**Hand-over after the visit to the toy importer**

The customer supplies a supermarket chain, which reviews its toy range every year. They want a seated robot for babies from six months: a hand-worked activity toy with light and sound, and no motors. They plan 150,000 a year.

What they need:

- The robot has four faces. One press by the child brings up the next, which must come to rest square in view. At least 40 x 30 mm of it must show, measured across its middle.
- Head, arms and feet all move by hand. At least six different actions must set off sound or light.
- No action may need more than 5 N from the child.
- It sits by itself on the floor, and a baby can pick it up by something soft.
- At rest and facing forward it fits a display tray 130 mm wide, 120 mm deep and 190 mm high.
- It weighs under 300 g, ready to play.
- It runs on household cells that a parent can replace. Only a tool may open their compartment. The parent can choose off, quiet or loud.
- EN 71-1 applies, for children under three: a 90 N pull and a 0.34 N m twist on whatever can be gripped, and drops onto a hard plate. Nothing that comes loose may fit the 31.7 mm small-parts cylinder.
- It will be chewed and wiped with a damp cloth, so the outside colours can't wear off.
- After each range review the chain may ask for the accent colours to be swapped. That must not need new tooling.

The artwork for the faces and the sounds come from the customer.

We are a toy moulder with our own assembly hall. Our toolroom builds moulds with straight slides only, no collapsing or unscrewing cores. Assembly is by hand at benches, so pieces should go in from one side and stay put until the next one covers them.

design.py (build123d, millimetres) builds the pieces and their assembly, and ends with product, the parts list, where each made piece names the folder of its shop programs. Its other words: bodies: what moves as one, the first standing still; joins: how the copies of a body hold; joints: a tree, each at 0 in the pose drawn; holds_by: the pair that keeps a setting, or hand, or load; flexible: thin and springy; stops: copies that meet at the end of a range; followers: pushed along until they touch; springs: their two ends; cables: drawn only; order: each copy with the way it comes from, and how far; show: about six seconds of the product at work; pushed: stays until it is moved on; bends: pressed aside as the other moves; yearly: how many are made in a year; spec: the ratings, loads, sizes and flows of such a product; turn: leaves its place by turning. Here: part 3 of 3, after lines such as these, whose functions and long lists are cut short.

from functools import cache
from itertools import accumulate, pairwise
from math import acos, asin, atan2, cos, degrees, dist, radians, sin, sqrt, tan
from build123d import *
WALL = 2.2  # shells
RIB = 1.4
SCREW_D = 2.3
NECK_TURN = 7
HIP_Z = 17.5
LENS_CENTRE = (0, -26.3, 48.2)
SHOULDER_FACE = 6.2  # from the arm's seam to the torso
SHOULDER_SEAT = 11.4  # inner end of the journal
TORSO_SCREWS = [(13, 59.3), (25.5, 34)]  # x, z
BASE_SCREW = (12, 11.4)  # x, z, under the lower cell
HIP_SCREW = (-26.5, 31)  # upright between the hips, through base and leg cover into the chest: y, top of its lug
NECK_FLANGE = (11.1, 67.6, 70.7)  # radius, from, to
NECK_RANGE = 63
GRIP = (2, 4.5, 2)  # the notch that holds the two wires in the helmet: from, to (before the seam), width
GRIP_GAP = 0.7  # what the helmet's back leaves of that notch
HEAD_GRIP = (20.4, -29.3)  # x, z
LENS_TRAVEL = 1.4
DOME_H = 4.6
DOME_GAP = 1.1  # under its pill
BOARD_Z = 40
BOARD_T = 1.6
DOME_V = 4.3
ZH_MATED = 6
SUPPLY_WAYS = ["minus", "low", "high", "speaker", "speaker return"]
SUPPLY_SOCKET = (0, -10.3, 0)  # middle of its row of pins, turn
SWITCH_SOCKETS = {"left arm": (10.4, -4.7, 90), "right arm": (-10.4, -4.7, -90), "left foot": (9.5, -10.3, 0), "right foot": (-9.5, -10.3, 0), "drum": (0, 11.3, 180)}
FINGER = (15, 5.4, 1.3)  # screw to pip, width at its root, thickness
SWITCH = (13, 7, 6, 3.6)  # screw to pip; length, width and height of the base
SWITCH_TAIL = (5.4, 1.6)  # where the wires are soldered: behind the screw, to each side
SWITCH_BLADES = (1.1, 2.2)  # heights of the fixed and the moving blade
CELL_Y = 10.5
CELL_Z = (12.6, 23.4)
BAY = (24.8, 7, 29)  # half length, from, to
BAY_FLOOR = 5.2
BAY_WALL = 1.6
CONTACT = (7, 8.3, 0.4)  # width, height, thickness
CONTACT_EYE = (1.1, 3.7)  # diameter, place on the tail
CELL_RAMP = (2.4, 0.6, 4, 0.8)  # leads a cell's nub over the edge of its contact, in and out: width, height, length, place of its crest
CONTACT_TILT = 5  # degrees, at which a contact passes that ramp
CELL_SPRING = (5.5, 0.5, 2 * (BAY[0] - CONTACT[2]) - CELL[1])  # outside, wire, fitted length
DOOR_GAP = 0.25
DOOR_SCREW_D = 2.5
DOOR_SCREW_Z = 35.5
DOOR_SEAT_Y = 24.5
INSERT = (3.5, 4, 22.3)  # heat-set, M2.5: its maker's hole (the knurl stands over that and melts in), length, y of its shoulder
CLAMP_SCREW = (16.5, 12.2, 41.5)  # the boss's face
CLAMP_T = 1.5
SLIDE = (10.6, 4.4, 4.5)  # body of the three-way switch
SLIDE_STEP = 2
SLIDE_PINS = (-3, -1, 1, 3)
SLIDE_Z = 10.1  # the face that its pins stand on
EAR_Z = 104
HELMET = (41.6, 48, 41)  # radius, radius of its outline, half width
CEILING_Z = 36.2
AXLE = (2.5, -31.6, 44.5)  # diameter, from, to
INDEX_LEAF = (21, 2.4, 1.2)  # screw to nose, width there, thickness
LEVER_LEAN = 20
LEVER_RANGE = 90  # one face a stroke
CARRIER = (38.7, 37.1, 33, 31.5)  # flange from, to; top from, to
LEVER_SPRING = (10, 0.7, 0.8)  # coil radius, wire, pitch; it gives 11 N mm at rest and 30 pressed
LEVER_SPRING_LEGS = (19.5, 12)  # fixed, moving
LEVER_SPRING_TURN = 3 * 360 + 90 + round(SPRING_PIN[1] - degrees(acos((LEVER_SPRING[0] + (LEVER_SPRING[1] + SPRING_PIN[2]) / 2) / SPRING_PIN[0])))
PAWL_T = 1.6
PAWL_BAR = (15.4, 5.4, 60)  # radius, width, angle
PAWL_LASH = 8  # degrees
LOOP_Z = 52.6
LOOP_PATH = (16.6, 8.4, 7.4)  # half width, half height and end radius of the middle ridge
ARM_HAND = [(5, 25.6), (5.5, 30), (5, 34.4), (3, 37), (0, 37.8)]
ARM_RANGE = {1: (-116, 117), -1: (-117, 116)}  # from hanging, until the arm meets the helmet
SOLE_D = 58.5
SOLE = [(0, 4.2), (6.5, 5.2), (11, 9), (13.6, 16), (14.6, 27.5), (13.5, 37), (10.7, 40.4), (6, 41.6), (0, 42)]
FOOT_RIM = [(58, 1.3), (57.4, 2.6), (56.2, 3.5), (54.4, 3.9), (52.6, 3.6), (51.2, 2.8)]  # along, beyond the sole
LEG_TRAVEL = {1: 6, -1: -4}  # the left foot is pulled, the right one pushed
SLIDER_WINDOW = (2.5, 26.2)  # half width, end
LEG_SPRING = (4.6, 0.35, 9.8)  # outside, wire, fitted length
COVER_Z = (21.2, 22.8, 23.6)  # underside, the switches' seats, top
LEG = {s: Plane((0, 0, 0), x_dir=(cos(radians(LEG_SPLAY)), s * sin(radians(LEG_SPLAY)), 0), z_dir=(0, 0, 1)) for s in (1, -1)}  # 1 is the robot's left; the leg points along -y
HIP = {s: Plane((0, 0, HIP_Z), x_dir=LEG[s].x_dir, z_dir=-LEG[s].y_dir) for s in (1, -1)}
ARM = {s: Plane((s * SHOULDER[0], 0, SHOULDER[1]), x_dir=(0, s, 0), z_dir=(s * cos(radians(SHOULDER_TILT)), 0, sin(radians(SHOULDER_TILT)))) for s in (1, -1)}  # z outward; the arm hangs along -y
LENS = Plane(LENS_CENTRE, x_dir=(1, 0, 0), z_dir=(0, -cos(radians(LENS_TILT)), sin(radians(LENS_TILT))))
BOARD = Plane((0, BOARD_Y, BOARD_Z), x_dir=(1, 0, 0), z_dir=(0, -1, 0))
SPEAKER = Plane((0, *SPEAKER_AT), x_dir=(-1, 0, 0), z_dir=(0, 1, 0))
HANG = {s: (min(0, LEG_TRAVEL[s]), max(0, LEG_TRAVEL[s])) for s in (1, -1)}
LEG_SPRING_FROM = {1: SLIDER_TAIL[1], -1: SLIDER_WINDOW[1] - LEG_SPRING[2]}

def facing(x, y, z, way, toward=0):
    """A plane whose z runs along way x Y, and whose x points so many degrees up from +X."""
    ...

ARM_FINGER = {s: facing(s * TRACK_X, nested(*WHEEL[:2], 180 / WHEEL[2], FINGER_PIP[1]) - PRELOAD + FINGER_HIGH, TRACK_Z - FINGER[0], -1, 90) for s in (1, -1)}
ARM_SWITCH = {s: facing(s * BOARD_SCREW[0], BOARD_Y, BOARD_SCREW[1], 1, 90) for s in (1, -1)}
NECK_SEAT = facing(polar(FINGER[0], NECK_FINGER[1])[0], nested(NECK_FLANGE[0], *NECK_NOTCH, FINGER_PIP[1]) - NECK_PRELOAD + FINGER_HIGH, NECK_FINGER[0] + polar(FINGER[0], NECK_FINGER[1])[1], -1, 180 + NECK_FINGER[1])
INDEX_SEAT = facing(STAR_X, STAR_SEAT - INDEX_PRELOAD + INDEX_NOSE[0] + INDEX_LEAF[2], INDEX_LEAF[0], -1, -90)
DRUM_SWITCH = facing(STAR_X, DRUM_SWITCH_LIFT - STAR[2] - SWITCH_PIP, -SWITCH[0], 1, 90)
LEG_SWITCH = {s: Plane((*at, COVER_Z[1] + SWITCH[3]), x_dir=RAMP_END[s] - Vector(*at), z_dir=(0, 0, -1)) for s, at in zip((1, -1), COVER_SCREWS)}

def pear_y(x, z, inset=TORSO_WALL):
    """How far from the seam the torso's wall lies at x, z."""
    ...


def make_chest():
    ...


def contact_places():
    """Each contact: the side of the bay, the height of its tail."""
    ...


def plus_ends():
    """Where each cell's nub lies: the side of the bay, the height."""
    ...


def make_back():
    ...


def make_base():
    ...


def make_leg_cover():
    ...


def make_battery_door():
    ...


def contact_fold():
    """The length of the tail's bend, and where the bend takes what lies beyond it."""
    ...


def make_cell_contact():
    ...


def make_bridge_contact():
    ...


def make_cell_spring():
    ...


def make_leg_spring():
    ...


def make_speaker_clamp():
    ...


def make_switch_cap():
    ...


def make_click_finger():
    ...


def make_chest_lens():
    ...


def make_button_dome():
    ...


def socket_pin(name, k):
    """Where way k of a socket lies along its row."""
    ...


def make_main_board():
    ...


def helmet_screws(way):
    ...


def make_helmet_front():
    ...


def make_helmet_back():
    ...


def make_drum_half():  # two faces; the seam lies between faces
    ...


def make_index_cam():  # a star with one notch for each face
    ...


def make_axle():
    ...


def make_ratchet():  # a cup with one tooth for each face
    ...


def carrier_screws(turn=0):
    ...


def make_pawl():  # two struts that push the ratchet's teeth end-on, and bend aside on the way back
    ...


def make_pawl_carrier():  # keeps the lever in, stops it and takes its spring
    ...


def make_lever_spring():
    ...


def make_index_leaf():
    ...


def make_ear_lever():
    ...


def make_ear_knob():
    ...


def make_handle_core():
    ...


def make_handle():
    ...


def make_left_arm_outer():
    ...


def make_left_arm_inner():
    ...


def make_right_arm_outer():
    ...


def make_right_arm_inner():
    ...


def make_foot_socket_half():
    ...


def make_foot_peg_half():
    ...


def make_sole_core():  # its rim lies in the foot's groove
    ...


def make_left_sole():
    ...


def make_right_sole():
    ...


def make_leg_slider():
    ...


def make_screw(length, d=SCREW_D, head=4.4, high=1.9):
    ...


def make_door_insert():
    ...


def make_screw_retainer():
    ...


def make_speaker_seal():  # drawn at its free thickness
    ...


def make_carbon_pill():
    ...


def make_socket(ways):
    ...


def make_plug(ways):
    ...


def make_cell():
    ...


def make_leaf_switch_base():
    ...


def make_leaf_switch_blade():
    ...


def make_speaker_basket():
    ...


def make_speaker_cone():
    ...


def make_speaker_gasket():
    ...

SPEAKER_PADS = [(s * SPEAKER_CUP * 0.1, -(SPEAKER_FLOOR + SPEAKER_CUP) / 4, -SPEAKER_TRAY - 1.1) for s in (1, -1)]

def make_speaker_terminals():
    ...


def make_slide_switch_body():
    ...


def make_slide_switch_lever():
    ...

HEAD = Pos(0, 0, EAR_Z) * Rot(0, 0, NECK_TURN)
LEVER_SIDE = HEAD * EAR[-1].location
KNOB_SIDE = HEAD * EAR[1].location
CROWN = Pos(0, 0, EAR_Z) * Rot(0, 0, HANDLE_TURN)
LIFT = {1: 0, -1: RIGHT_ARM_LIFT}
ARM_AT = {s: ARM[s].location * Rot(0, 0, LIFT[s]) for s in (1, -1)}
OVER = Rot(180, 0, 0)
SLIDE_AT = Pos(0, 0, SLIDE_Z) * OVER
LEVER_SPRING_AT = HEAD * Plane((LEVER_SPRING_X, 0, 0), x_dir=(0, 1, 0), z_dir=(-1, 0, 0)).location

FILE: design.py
FINGER_AT = [ARM_FINGER[1].location, ARM_FINGER[-1].location, HEAD * NECK_SEAT.location]
SWITCH_AT = [ARM_SWITCH[1].location, ARM_SWITCH[-1].location, LEG_SWITCH[1].location, LEG_SWITCH[-1].location, HEAD * DRUM_SWITCH.location]
CONTACT_AT = [Plane((s * BAY[0], BAY_FLOOR, z), x_dir=(0, 0, s), z_dir=(-s, 0, 0)).location for s, z in contact_places()]
CELL_SPRING_AT = [Plane((s * (BAY[0] - CONTACT[2]), CELL_Y, z), z_dir=(-s, 0, 0)) for s, z in zip((-1, 1), CELL_Z)]
SOCKET_AT = {name: BOARD.location * Pos(u, v) * Rot(0, 0, turn) * Rot(0, 180, 0) for name, (u, v, turn) in (SWITCH_SOCKETS | {"supply": SUPPLY_SOCKET}).items()}
SOLE_AT = {s: LEG[s].location * Plane.XZ.offset(SOLE_D).location for s in (1, -1)}
DOME_AT = BOARD.location * Pos(0, DOME_V, BOARD_T)
LEG_SPRING_AT = {s: HIP[s].offset(LEG_SPRING_FROM[s]) for s in (1, -1)}


def up(place, height):
    return place * Pos(0, 0, height)


if __name__ == "__main__":
    assembly = Compound(children=[
        Location() * make_base(),  # Base-1
        Location() * make_chest(),  # Chest-1
        Location() * make_back(),  # Back-1
        Location() * make_leg_cover(),  # Leg cover-1
        Location() * make_battery_door(),  # Battery door-1
        *[facing(s * x, WALL, z, 1).location * make_screw(8) for x, z in [*TORSO_SCREWS, BASE_SCREW] for s in (1, -1)],  # Torso screw
        Pos(0, HIP_SCREW[0], COVER_Z[0] - WALL) * OVER * make_screw(12),  # Hip screw-1
        facing(0, DOOR_SEAT_Y + BAY_WALL, DOOR_SCREW_Z, 1).location * make_screw(8, DOOR_SCREW_D, 5, 2.1),  # Door screw-1
        facing(0, DOOR_SEAT_Y, DOOR_SCREW_Z, 1).location * make_screw_retainer(),  # Screw retainer-1
        facing(0, INSERT[2], DOOR_SCREW_Z, 1).location * make_door_insert(),  # Door insert-1
        *[place * make_cell_contact() for place in CONTACT_AT[:2]],  # Cell contact
        CONTACT_AT[2] * make_bridge_contact(),  # Bridge contact-1
        *[p.location * make_cell_spring() for p in CELL_SPRING_AT],  # Cell spring
        *[p.offset(CELL_SPRING[2]).location * make_cell() for p in CELL_SPRING_AT],  # Cell
        SLIDE_AT * make_slide_switch_body(),  # Volume switch body-1
        SLIDE_AT * make_slide_switch_lever(),  # Volume switch lever-1
        Pos(-SLIDE_STEP, 0, 0) * make_switch_cap(),  # Switch cap-1
        SPEAKER.location * make_speaker_basket(),  # Speaker basket-1
        SPEAKER.location * make_speaker_cone(),  # Speaker cone-1
        SPEAKER.location * make_speaker_gasket(),  # Speaker gasket-1
        SPEAKER.location * make_speaker_terminals(),  # Speaker terminals-1
        SPEAKER.location * make_speaker_seal(),  # Speaker seal-1
        SPEAKER.location * make_speaker_clamp(),  # Speaker clamp-1
        *[facing(s * CLAMP_SCREW[0], CLAMP_SCREW[1] - CLAMP_T, CLAMP_SCREW[2], -1).location * make_screw(8) for s in (1, -1)],  # Clamp screw
        LENS.location * make_chest_lens(),  # Chest lens-1
        BOARD.location * make_main_board(),  # Main board-1
        DOME_AT * make_button_dome(),  # Button dome-1
        up(DOME_AT, DOME_GAP) * make_carbon_pill(),  # Carbon pill-1
        *[SOCKET_AT[name] * make_socket(2) for name in SWITCH_SOCKETS],  # Switch socket
        *[SOCKET_AT[name] * make_plug(2) for name in SWITCH_SOCKETS],  # Switch plug
        SOCKET_AT["supply"] * make_socket(len(SUPPLY_WAYS)),  # Supply socket-1
        SOCKET_AT["supply"] * make_plug(len(SUPPLY_WAYS)),  # Supply plug-1
        *[place * make_click_finger() for place in FINGER_AT],  # Click finger
        *[up(place, FINGER[2]) * make_screw(8) for place in FINGER_AT],  # Finger screw
        *[place * make_leaf_switch_base() for place in SWITCH_AT],  # Leaf switch base
        *[place * make_leaf_switch_blade() for place in SWITCH_AT],  # Leaf switch blade
        *[up(place, SWITCH[3]) * make_screw(12) for place in SWITCH_AT[:2]],  # Board screw
        *[place * OVER * make_screw(12) for place in SWITCH_AT[2:4]],  # Leg switch screw
        up(SWITCH_AT[4], SWITCH[3]) * make_screw(10),  # Drum switch screw-1
        ARM_AT[1] * make_left_arm_outer(),  # Left arm outer-1
        ARM_AT[1] * make_left_arm_inner(),  # Left arm inner-1
        ARM_AT[-1] * make_right_arm_outer(),  # Right arm outer-1
        ARM_AT[-1] * make_right_arm_inner(),  # Right arm inner-1
        *[LEG[s].location * make_foot_socket_half() for s in (1, -1)],  # Foot socket half
        *[LEG[s].location * make_foot_peg_half() for s in (1, -1)],  # Foot peg half
        *[SOLE_AT[s] * make_sole_core() for s in (1, -1)],  # Sole core
        SOLE_AT[1] * make_left_sole(),  # Left sole-1
        SOLE_AT[-1] * make_right_sole(),  # Right sole-1
        *[up(LEG[s].location, HIP_Z) * make_leg_slider() for s in (1, -1)],  # Leg slider
        *[LEG_SPRING_AT[s].location * make_leg_spring() for s in (1, -1)],  # Leg spring
        HEAD * make_helmet_front(),  # Helmet front-1
        HEAD * make_helmet_back(),  # Helmet back-1
        *[HEAD * p.offset(WALL).location * make_screw(8) for p in helmet_screws(1)],  # Helmet screw
        HEAD * INDEX_SEAT.location * make_index_leaf(),  # Index leaf-1
        HEAD * INDEX_SEAT.offset(INDEX_LEAF[2]).location * make_screw(8),  # Index screw-1
        KNOB_SIDE * make_ear_knob(),  # Ear knob-1
        up(KNOB_SIDE, AXLE[1]) * make_axle(),  # Axle-1
        *[HEAD * Rot(a, 0, 0) * make_drum_half() for a in (45, 225)],  # Drum half
        LEVER_SIDE * make_ratchet(),  # Ratchet-1
        KNOB_SIDE * make_index_cam(),  # Index cam-1
        HEAD * Rot(-LEVER_LEAN, 0, 0) * make_ear_lever(),  # Ear lever-1
        LEVER_SIDE * make_pawl_carrier(),  # Pawl carrier-1
        up(LEVER_SIDE, CARRIER[3] - PAWL_T) * Rot(0, 0, PAWL_BAR[2]) * make_pawl(),  # Pawl-1
        *[LEVER_SIDE * Pos(u, v, CARRIER[3] - PAWL_T) * OVER * make_screw(10) for u, v in carrier_screws()],  # Pawl screw
        LEVER_SPRING_AT * make_lever_spring(),  # Lever spring-1
        CROWN * make_handle_core(),  # Handle core-1
        CROWN * make_handle(),  # Handle-1
    ])


# ---------------------------------------------------------------- product


def xyz(v):
    return [round(c, 3) for c in Vector(v)]


def at(place, *point):
    return xyz((place * Pos(*point)).position)


def way(place, *direction):
    return xyz((place * Pos(*direction)).position - place.position)


def copies(name, *numbers):
    return [f"{name}-{n}" for n in numbers]


def put(names, source=None, travel=30):
    return {"put": names if isinstance(names, list) else [names]} | ({"from": xyz(source), "travel": travel} if source else {})


def made(material, finish, *names, **more):
    return {name: {"folder": name.lower().replace(" ", "_"), "material": material, "finish": finish, **more} for name in names}


X, Y, Z = Vector(1, 0, 0), Vector(0, 1, 0), Vector(0, 0, 1)
HEAD_X, HEAD_Y = Vector(way(HEAD, 1, 0, 0)), Vector(way(HEAD, 0, 1, 0))
SIDES = {1: ("left", "Left", 1), -1: ("right", "Right", 2)}
TURQUOISE, RED, GREEN, ORANGE, WHITE, NATURAL = "#3cc8d2 plastic", "#c8283c plastic", "#7cbe1e plastic", "#ff7d14 plastic", "#ecebf4 plastic", "#f0ede2 plastic"
LEAF_SWITCH, VOLUME_SWITCH, LOUDSPEAKER = "leaf switch, normally open, 12 V 0.1 A", "slide switch SP3T, 3 positions, 10.6 x 4.4, 2 mm travel, lever 4", "small loudspeaker 28 x 5, 8 ohm, 0.5 W"
SPEAKER_PARTS = ["Speaker basket-1", "Speaker cone-1", "Speaker gasket-1", "Speaker terminals-1"]
SOCKETS = [*copies("Switch socket", 1, 2, 3, 4, 5), "Supply socket-1"]
TAPPING = {"Torso screw": 8, "Hip screw": 12, "Clamp screw": 8, "Finger screw": 8, "Board screw": 12, "Leg switch screw": 12, "Drum switch screw": 10, "Helmet screw": 8, "Index screw": 8, "Pawl screw": 10}
WIRE_D = 0.9  # 28 AWG
HAIRPIN = (4, 56, -0.6, 5.6)  # x of its first wire, top, y of its two legs
PULL_TEST, TWIST_TEST = 90, 0.34


def leaf_switch(n):
    return [f"Leaf switch base-{n}", f"Leaf switch blade-{n}"]


def plug(name, k):
    """The end of a wire in way k of a plug on the board."""
    return ["torso", at(SOCKET_AT[name], socket_pin(name, k), 0, ZH_MATED - 1), xyz(Y)]


def tail(n, side, heading):
    """The end of a wire on a leaf switch; side 1 is its fixed blade."""
    return ["head" if n == 5 else "torso", at(SWITCH_AT[n - 1], -SWITCH_TAIL[0], side * SWITCH_TAIL[1], SWITCH_BLADES[side < 0] + 0.1), xyz(Vector(heading).normalized())]


def via(point, direction):
    return ["torso", list(point), xyz(Vector(direction).normalized())]


def via_head(point, direction):
    return ["head", at(HEAD, *point), way(HEAD, *Vector(direction).normalized())]


def wire(colour, *through):
    return {"d": WIRE_D, "finish": f"{colour} plastic", "through": list(through)}


def limb_wires(s):
    """To the arm's switch in a loop behind the board, and over the leg cover to the foot's."""
    name, _, n = SIDES[s]
    wires = []
    for k, colour in enumerate(("yellow", "black")):
        arm, foot = plug(f"{name} arm", k), plug(f"{name} foot", k)
        t = 1 if arm[1][2] > BOARD_Z + SWITCH_SOCKETS[f"{name} arm"][1] else -1  # the upper wire takes the outer lane
        wires.append(wire(colour, arm, via((s * (13.2 + t * 0.7), 1.4 + t * 0.6, 33.2 + t * 0.9), (s, 0, -0.9)), tail(n, s * t, -Y)))
        t = 1 if s * foot[1][0] < abs(SWITCH_SOCKETS[f"{name} foot"][0]) else -1
        wires.append(wire(colour, foot, via((s * 15, 1.4 + t * 0.5, 28.4 + t * 0.7), (s, 0, t * 0.15)), tail(n + 2, -s * t, -Z)))
    return wires


def drum_wire(colour, k, t):
    """From the board up the middle of the neck, where it twists, and under the guard to the drum's switch."""
    aside, y = t * WIRE_D / 2, GRIP_GAP / 2 - GRIP[1]
    neck = [via((t * 0.6, 0.5, 56.5), (-0.2, 0, 1)), via((t * 0.5 - 1.5, -0.5 - t * 0.4, 65), (0.1, -0.2, 1))]
    guarded = [via_head((5, -3 - t * 0.6, -33.4), (1, -0.3, 0.35)), via_head((14, y - t * 0.4, -31.3 - t * 0.3), (1, 0, 0.3))]
    gripped = [via_head((HEAD_GRIP[0] + dx, y, HEAD_GRIP[1] - aside + dx / 10), (1, 0, 0.25)) for dx in (-RIB / 2, RIB / 2 + 0.3)]
    past_drum = via_head((25.2 + t * 0.4, -6.6 - t * 0.7, -24.1 - t * 0.1), (1, -0.4, 0.7))
    return wire(colour, plug("drum", k), *neck, *guarded, *gripped, past_drum, tail(5, t, way(HEAD, 0.3 + t * 0.3, 0.2, 1)))


def supply_wire(colour, name, *onward):
    """From the supply plug through a hairpin, which lets the back lie beside the chest while it is plugged in."""
    k = SUPPLY_WAYS.index(name)
    x, top, (up_y, down_y) = HAIRPIN[0] + k * (WIRE_D + 0.2), HAIRPIN[1], HAIRPIN[2:]
    bend = (down_y - up_y) / 2
    start = plug("supply", k)
    loop = [via((start[1][0] + 1, up_y, 33.5), (0.5, 0, 1)), via((x, up_y, 44), Z), via((x, up_y, top - bend), Z), via((x, up_y + bend, top), Y), via((x, down_y, top - bend), -Z), via((x, down_y, 44), -Z)]
    return wire(colour, start, *loop, *onward)


def contact_eye(n):
    return ["torso", at(CONTACT_AT[n] * contact_fold()[1], 0, -CONTACT_EYE[1], CONTACT[2] / 2), xyz(X)]


def slide_pin(n):
    return ["torso", [SLIDE_PINS[n], 0, SLIDE_Z + 2.8], xyz(Z)]


def arrive(end):
    return [*end[:2], xyz(-Vector(end[2]))]


def arm_steps(s):
    name, title, _ = SIDES[s]
    return {"group": f"{name} arm", "steps": [put(f"{title} arm inner-1"), put(f"{title} arm outer-1", ARM[s].z_dir, 15)]}


def moulded_over(name, insert, skin, source):
    return {"group": name, "steps": [put(insert), put(skin, source, 20)]}  # in the mould, not put on


def foot_steps(s):
    name, title, n = SIDES[s]
    side = -LEG[s].x_dir
    return [
        moulded_over(f"{name} sole", f"Sole core-{n}", f"{title} sole-1", HIP[s].z_dir),
        {"group": f"{name} foot", "steps": [put(f"Foot socket half-{n}"), put(f"@{name} sole", side), put(f"Leg slider-{n}", side, 20), put(f"Foot peg half-{n}", side)]},
    ]


def past_ramp(name, s):
    """A contact at a cell's nub goes into its slot leaning, and is stood up under the ramp."""
    return put(name, Y.rotate(Axis.Z, s * CONTACT_TILT)) | {"turn": {"at": [s * BAY[0], BAY_FLOOR, 0], "axis": xyz(Z), "angle": s * CONTACT_TILT}}


product = {
    "name": "Seated sensory baby robot",
    "yearly": 150000,
    "pieces": {
        **made("ABS", TURQUOISE, "Base", "Chest", "Back", "Battery door", "Helmet front", "Helmet back"),
        **made("ABS", WHITE, "Drum half", "Left arm outer", "Left arm inner", "Right arm outer", "Right arm inner", "Switch cap"),
        **made("ABS", RED, "Ear lever", "Ear knob"),
        **made("ABS", ORANGE, "Foot socket half", "Foot peg half"),
        **made("ABS", GREEN, "Handle core"),
        **made("ABS", NATURAL, "Leg cover", "Speaker clamp", "Sole core"),
        **made("acetal (POM)", NATURAL, "Pawl carrier", "Leg slider"),
        **made("acetal (POM)", NATURAL, "Pawl", "Click finger", "Index leaf", flexible=True),
        **made("PA6", NATURAL, "Ratchet", "Index cam"),
        **made("TPE", RED, "Left sole"),
        **made("TPE", GREEN, "Right sole", "Handle"),
        **made("PC", "#c88c14 clear", "Chest lens"),
        **made("silicone", "light grey rubber", "Button dome"),
        **made("FR4", "green plastic", "Main board"),
        **made("stainless steel 304", "stainless steel", "Axle"),
        **made("spring steel", "steel", "Lever spring", flexible=True),
        **made("spring steel", "steel", "Leg spring"),
        **made("spring steel", "nickel", "Cell spring"),
        **made("brass C260", "nickel", "Cell contact", "Bridge contact", set=True),
        **{name: {"bought": f"TAPPING {SCREW_D}x{length}"} for name, length in TAPPING.items()},
        "Door screw": {"bought": "ISO7045 M2.5x8"},
        "Door insert": {"bought": "INSERT M2.5x4"},
        "Screw retainer": {"bought": "retaining washer for M2.5, 4.8 x 0.5, nylon", "material": "PA6", "finish": NATURAL, "grams": 0.01},
        "Carbon pill": {"bought": "carbon contact pill 4 x 0.5, conductive silicone, under 100 ohm", "material": "silicone", "finish": "black rubber", "grams": 0.01},
        "Switch socket": {"bought": "socket JST B2B-ZR, 2 ways, 1 A", "material": "PA6", "finish": NATURAL, "grams": 0.07},
        "Switch plug": {"bought": "plug JST ZHR-2 with crimped contacts, 1 A", "material": "PA6", "finish": WHITE, "grams": 0.04},
        "Supply socket": {"bought": "socket JST B5B-ZR, 5 ways, 1 A", "material": "PA6", "finish": NATURAL, "grams": 0.15},
        "Supply plug": {"bought": "plug JST ZHR-5 with crimped contacts, 1 A", "material": "PA6", "finish": WHITE, "grams": 0.1},
        "Speaker seal": {"bought": "foam ring 28 x 24 x 1.5, EVA", "material": "foam", "finish": "black rubber", "grams": 0.03},
        "Cell": {"bought": "CELL AAA", "grams": 11.5},  # alkaline
        "Leaf switch base": {"bought": LEAF_SWITCH, "material": "PA6", "finish": "black plastic", "grams": 0.25},
        "Leaf switch blade": {"bought": LEAF_SWITCH, "material": "phosphor bronze", "finish": "phosphor bronze", "grams": 0.06, "flexible": True},
        "Volume switch body": {"bought": VOLUME_SWITCH, "material": "steel", "finish": "zinc steel", "grams": 0.46},
        "Volume switch lever": {"bought": VOLUME_SWITCH, "material": "acetal (POM)", "finish": "black plastic", "grams": 0.04},
        "Speaker basket": {"bought": LOUDSPEAKER, "material": "steel", "finish": "zinc steel", "grams": 5.2},
        "Speaker cone": {"bought": LOUDSPEAKER, "material": "PET", "finish": "black plastic", "grams": 0.16, "flexible": True},
        "Speaker gasket": {"bought": LOUDSPEAKER, "material": "card", "finish": "black plastic", "grams": 0.08},
        "Speaker terminals": {"bought": LOUDSPEAKER, "material": "brass", "finish": "brass", "grams": 0.03},
    },
    "bodies": {
        "torso": ["Base-1"],
        "head": ["Helmet front-1", "Helmet back-1", *copies("Helmet screw", 1, 2, 3, 4), "Click finger-3", "Finger screw-3", "Index leaf-1", "Index screw-1", *leaf_switch(5), "Drum switch screw-1", "Ear knob-1", "Axle-1", "Lever spring-1"],
        "drum": ["Drum half-1", "Drum half-2", "Ratchet-1", "Index cam-1"],
        "lever": ["Ear lever-1", "Pawl carrier-1", "Pawl-1", "Pawl screw-1", "Pawl screw-2"],
        "handle": ["Handle core-1", "Handle-1"],
        **{f"{name} arm": [f"{title} arm inner-1", f"{title} arm outer-1"] for name, title, _ in SIDES.values()},
        **{f"{name} foot": [f"Foot socket half-{n}", f"Foot peg half-{n}", f"Sole core-{n}", f"{title} sole-1", f"Leg slider-{n}"] for name, title, n in SIDES.values()},
        "button": ["Chest lens-1"],
        "volume slide": ["Volume switch lever-1", "Switch cap-1"],
    },
    "joins": [
        # The welds are ultrasonic, each on an energy director
        ["Drum half-1", "Drum half-2", "weld"],
        ["Handle-1", "Handle core-1", "overmould"],
        *[[f"{title} sole-1", f"Sole core-{n}", "overmould"] for _, title, n in SIDES.values()],
        ["Button dome-1", "Carbon pill-1", "overmould"],
        *[[f"{title} arm outer-1", f"{title} arm inner-1", "weld"] for _, title, _ in SIDES.values()],
        *[[f"Foot peg half-{n}", f"Foot socket half-{n}", "weld"] for n in (1, 2)],
        *[[name, "Back-1", "stake"] for name in ("Cell contact-1", "Cell contact-2", "Bridge contact-1")],
        ["Door insert-1", "Back-1", "press"],  # melted in on its knurl
        ["Cell spring-1", "Cell contact-1", "solder"],
        ["Cell spring-2", "Bridge contact-1", "solder"],
        ["Button dome-1", "Main board-1", "snap"],
        *[[socket, "Main board-1", "solder"] for socket in SOCKETS],
        *[[socket.replace("socket", "plug"), socket, "press"] for socket in SOCKETS],
    ],
    "joints": [
        {"name": "neck", "type": "hinge", "on": "torso", "moves": "head", "at": [0, 0, NECK_FLANGE[1]], "axis": xyz(Z), "range": [-NECK_RANGE - NECK_TURN, NECK_RANGE - NECK_TURN], "holds_by": ["Click finger-3", "Back-1"]},
        {"name": "ear lever", "type": "hinge", "on": "head", "moves": "lever", "at": at(LEVER_SIDE, 0, 0, HELMET[2] - 1), "axis": xyz(-HEAD_X), "range": [0, LEVER_RANGE]},
        {"name": "face drum", "type": "hinge", "on": "head", "moves": "drum", "at": [0, 0, EAR_Z], "axis": xyz(-HEAD_X), "holds_by": ["Index leaf-1", "Index cam-1"]},
        {"name": "handle", "type": "hinge", "on": "head", "moves": "handle", "at": [0, 0, EAR_Z + CEILING_Z], "axis": xyz(Z)},
        *[{"name": f"{name} shoulder", "type": "hinge", "on": "torso", "moves": f"{name} arm", "at": at(ARM[s].location, 0, 0, -(SHOULDER_FACE + SHOULDER_SEAT) / 2), "axis": xyz(ARM[s].z_dir * -s), "range": [a - LIFT[s] for a in ARM_RANGE[s]], "holds_by": [f"Click finger-{n}", f"{title} arm inner-1"]} for s, (name, title, n) in SIDES.items()],
        *[{"name": f"{name} leg", "type": "slide", "on": "torso", "moves": f"{name} foot", "at": at(HIP[s].location, 0, 0, SLIDER_WINDOW[1]), "axis": xyz(HIP[s].z_dir), "range": list(HANG[s])} for s, (name, _, _) in SIDES.items()],
        {"name": "chest button", "type": "slide", "on": "torso", "moves": "button", "at": list(LENS_CENTRE), "axis": xyz(-LENS.z_dir), "range": [0, LENS_TRAVEL]},
        {"name": "volume", "type": "slide", "on": "torso", "moves": "volume slide", "at": [-SLIDE_STEP, 0, SLIDE_Z - SLIDE[2]], "axis": xyz(X), "range": [0, 2 * SLIDE_STEP]},
    ],
    "stops": [
        *[{"joint": "neck", "at": a - NECK_TURN, "between": ["Helmet back-1", "Chest-1"]} for a in (-NECK_RANGE, NECK_RANGE)],
        *[{"joint": "ear lever", "at": a, "between": ["Pawl carrier-1", "Helmet back-1"]} for a in (0, LEVER_RANGE)],
        *[{"joint": f"{name} shoulder", "at": a - LIFT[s], "between": [f"{title} arm inner-1", helmet]} for s, (name, title, _) in SIDES.items() for a, helmet in zip(ARM_RANGE[s], ("Helmet back-1", "Helmet front-1"))],
        *[{"joint": f"{name} leg", "at": a, "between": [copy, "Base-1"]} for s, (name, _, n) in SIDES.items() for a, copy in zip(HANG[s], (f"Foot socket half-{n}", f"Leg slider-{n}"))],
        {"joint": "chest button", "at": 0, "between": ["Chest lens-1", "Chest-1"]},
        {"joint": "chest button", "at": LENS_TRAVEL, "between": ["Chest lens-1", "Main board-1"]},
        *[{"joint": "volume", "at": a, "between": ["Volume switch lever-1", "Volume switch body-1"]} for a in (0, 2 * SLIDE_STEP)],
    ],
    "followers": [{"joint": "face drum", "between": ["Ratchet-1", "Pawl-1"], "pushed": True}],
    "bends": [
        *[[f"{leaf}-{n}", f"{title} arm inner-1"] for leaf in ("Click finger", "Leaf switch blade") for _, title, n in SIDES.values()],
        *[[f"Leaf switch blade-{n + 2}", f"Leg slider-{n}"] for n in (1, 2)],
        ["Click finger-3", "Back-1"],
        *[[leaf, "Index cam-1"] for leaf in ("Index leaf-1", "Leaf switch blade-5")],
        ["Pawl-1", "Ratchet-1"],
    ],
    "springs": [
        {"copy": "Leg spring-1", "from": ["left foot", xyz(LEG_SPRING_AT[1].origin)], "to": ["torso", xyz(LEG_SPRING_AT[1].offset(LEG_SPRING[2]).origin)]},
        {"copy": "Leg spring-2", "from": ["torso", xyz(LEG_SPRING_AT[-1].origin)], "to": ["right foot", xyz(LEG_SPRING_AT[-1].offset(LEG_SPRING[2]).origin)]},
        {"copy": "Button dome-1", "from": ["torso", at(BOARD.location, 0, DOME_V, BOARD_T)], "to": ["button", at(BOARD.location, 0, DOME_V, BOARD_T + DOME_H)]},
        {"copy": "Lever spring-1", "from": ["head", at(LEVER_SPRING_AT, LEVER_SPRING[0], -LEVER_SPRING_LEGS[0], 0)], "to": ["lever", at(LEVER_SPRING_AT * Rot(0, 0, LEVER_SPRING_TURN), LEVER_SPRING[0], LEVER_SPRING_LEGS[1], LEVER_SPRING[2] * LEVER_SPRING_TURN / 360)]},
    ],
    # Supply: two AAA cells, 3 V, 0.15 A mean and 0.35 A peak, through the volume switch (off, low, high) and the supply plug to the main board,
    # which has a 0.5 A resettable fuse in the minus line, and diodes against reversed cells.
    # Its voice chip drives the speaker push-pull by a bridge of four MOSFETs, through the same plug, and the two LEDs behind the lens.
    # Inputs, each closing to minus and read at its edges: the leaf switches of arms, feet and drum, each by a pair of wires with a plug;
    # dome and tilt switch on the board.
    "cables": [
        supply_wire("black", "minus", via((2, 1.6, 30), (-0.6, -0.1, -1)), via((-17, 2.1, 16.5), (-1, 0, -0.7)), arrive(contact_eye(0))),
        wire("red", contact_eye(1), via((-14, 0.6, 22.5), (1, -0.2, -0.3)), via((-5, -1, 19), (1, 0.1, -0.7)), arrive(slide_pin(1))),
        *[supply_wire(colour, name, via((SLIDE_PINS[n] + 3, 1.6, 30), (-0.15, -0.1, -1)), arrive(slide_pin(n))) for colour, name, n in (("orange", "low", 2), ("brown", "high", 3))],
        *[supply_wire("white", name, via((6 - point[0] / 2, 8, 39), (-0.6, 0.7, -0.7)), ["torso", at(SPEAKER.location, *point), xyz(Y)]) for name, point in zip(SUPPLY_WAYS[3:], SPEAKER_PADS)],
        *limb_wires(1),
        *limb_wires(-1),
        drum_wire("blue", 0, 1),
        drum_wire("black", 1, -1),
    ],
    # From the hip screw on, the robot lies on its face, and all but the head's front comes in from above
    "order": [
        *[arm_steps(s) for s in (1, -1)],
        *foot_steps(1),
        *foot_steps(-1),
        put("Base-1"),
        put("@left foot", Z, 40),
        put("@right foot", Z, 40),
        put(copies("Leg spring", 1, 2), Z, 20),
        put("Leg cover-1", Z, 20),
        put(leaf_switch(3), Z, 15),
        put(leaf_switch(4), Z, 15),
        put(copies("Leg switch screw", 1, 2), Z, 15),
        moulded_over("dome", "Carbon pill-1", "Button dome-1", -Y),
        {"group": "board", "steps": [put("Main board-1"), put(SOCKETS, Y, 10), put("@dome", -Y, 10)]},
        {"group": "chest", "steps": [put("Chest-1"), put("Chest lens-1", -LENS.z_dir, 45), put("@board", Y, 20), put(leaf_switch(1), Y, 20), put(leaf_switch(2), Y, 20), put(copies("Board screw", 1, 2), Y, 20)]},
        put("@chest", Z, 40),
        put("Hip screw-1", -Z),
        put(copies("Switch plug", 1, 2, 3, 4), Y, 15),
        put("@left arm", Y),
        put("@right arm", Y),
        {"group": "lever", "steps": [put("Ear lever-1"), put("Pawl carrier-1", HEAD_X, 15), put("Lever spring-1", HEAD_X, 15), put("Pawl-1", HEAD_X, 15), put(copies("Pawl screw", 1, 2), HEAD_X, 15)]},
        {"group": "knob", "steps": [put("Ear knob-1"), put("Axle-1", -HEAD_X, 20)]},
        {"group": "drum", "steps": [put("Drum half-1"), put("Drum half-2", way(HEAD * Rot(45, 0, 0), 0, -1, 0), 15), put("Ratchet-1", -HEAD_X, 15), put("Index cam-1", HEAD_X, 15), put("@knob", HEAD_X, 80), put("@lever", -HEAD_X, 20)]},
        moulded_over("handle", "Handle core-1", "Handle-1", Z),
        {"group": "helmet front", "steps": [put("Helmet front-1"), put(leaf_switch(5), HEAD_Y, 20), put("Drum switch screw-1", HEAD_Y)]},
        put("@helmet front", -HEAD_Y, 60),
        put("Switch plug-5", Y, 15),
        *[{"group": f"sprung contact {n}", "steps": [put(plate), put(f"Cell spring-{n}", CELL_SPRING_AT[n - 1].z_dir, 10)]} for n, plate in ((1, "Cell contact-1"), (2, "Bridge contact-1"))],
        {"group": "volume switch", "steps": [put(["Volume switch body-1", "Volume switch lever-1"]), put("Switch cap-1", -Z, 10)]},
        {"group": "back", "steps": [
            put("Back-1"),
            put("Door insert-1", -Y),
            past_ramp("Cell contact-2", -1),
            put("@sprung contact 1", Y),
            past_ramp("@sprung contact 2", 1),
            put("Speaker seal-1", -Y),
            put(SPEAKER_PARTS, -Y),
            put("Speaker clamp-1", -Y),
            put(copies("Clamp screw", 1, 2), -Y, 20),
            put(copies("Click finger", 1, 2), -Y, 15),
            put(copies("Finger screw", 1, 2), -Y, 20),
            put("@volume switch", -Y, 10),
        ]},
        put("Supply plug-1", Y, 15),
        put("@back", Y, 40),
        put(copies("Torso screw", 1, 2, 3, 4, 5, 6), Y, 45),
        put("@drum", HEAD_Y, 50),
        put("@handle", HEAD_Y, 40),
        {"group": "helmet back", "steps": [put("Helmet back-1"), put(["Click finger-3", "Index leaf-1"], -HEAD_Y, 20), put(["Finger screw-3", "Index screw-1"], -HEAD_Y)]},
        put("@helmet back", HEAD_Y, 50),
        put(copies("Helmet screw", 1, 2, 3, 4), HEAD_Y),
        *[{"put": [f"Cell-{n}"], "path": [xyz(X * -s * CELL_RAMP[1] / 2), xyz(Y * 35)]} for n, (s, _) in enumerate(plus_ends(), 1)],  # the ramp pushes it into its spring
        put("Screw retainer-1", Y, 15),
        {"put": ["Battery door-1"], "turn": {"at": [0, pear_y(0, BAY[1], 0), BAY[1] + DOOR_GAP], "axis": xyz(X), "angle": -16}, "from": xyz(Y), "travel": 30},
        put("Door screw-1", Y, 15),  # it winds through the retainer, which then keeps it in the door
    ],
    "show": [
        {"move": {"volume": 2 * SLIDE_STEP}, "seconds": 0.3},
        {"move": {"chest button": LENS_TRAVEL}, "light": True, "seconds": 0.4},
        {"move": {"chest button": 0, "neck": 40, "left shoulder": 100, "right shoulder": -70}, "seconds": 1},
        {"move": {"ear lever": LEVER_RANGE, "left leg": LEG_TRAVEL[1], "right leg": LEG_TRAVEL[-1]}, "seconds": 0.8},
        {"move": {"ear lever": 0, "face drum": 90, "left leg": 0, "right leg": 0}, "seconds": 0.5},
        {"move": {"neck": -50, "left shoulder": -30, "right shoulder": 60, "handle": 180}, "seconds": 1.2},
        {"move": {"ear lever": LEVER_RANGE}, "seconds": 0.6},
        {"move": {"ear lever": 0, "face drum": 180}, "seconds": 0.4},
        {"move": {"neck": 0, "left shoulder": 0, "right shoulder": 0, "handle": 360}, "seconds": 1},
    ],
    "spec": {
        "grams": 273,
        "volts": 3,
        "work": [{"drive": "ear lever", "by": "finger", "out": "face drum", "travel": LEVER_RANGE - PAWL_LASH}],
        "loads": [  # a child's pull and twist, as EN 71-1 tries them
            {"on": "Handle-1", "newtons": PULL_TEST, "way": xyz(Z), "at": [0, 0, EAR_Z + LOOP_Z + LOOP_PATH[1]]},
            {"on": "Foot socket half-1", "newtons": PULL_TEST, "way": xyz(HIP[1].z_dir), "at": at(HIP[1].location, 0, 0, FOOT_RIM[3][0])},
            {"on": "Foot socket half-1", "newtons": PULL_TEST, "way": xyz(-Z), "at": at(LEG[1].location, 0, -FOOT_RIM[3][0], SOLE[-1][1] + FOOT_RIM[3][1])},
            {"on": "Left arm outer-1", "newtons": PULL_TEST, "way": xyz(ARM[1].z_dir), "at": at(ARM_AT[1], 0, -ARM_HAND[1][1], ARM_HAND[1][0])},
            *[{"joint": joint, "newton_metres": TWIST_TEST} for joint in ("neck", "ear lever", "left shoulder")],
        ],
    },
}
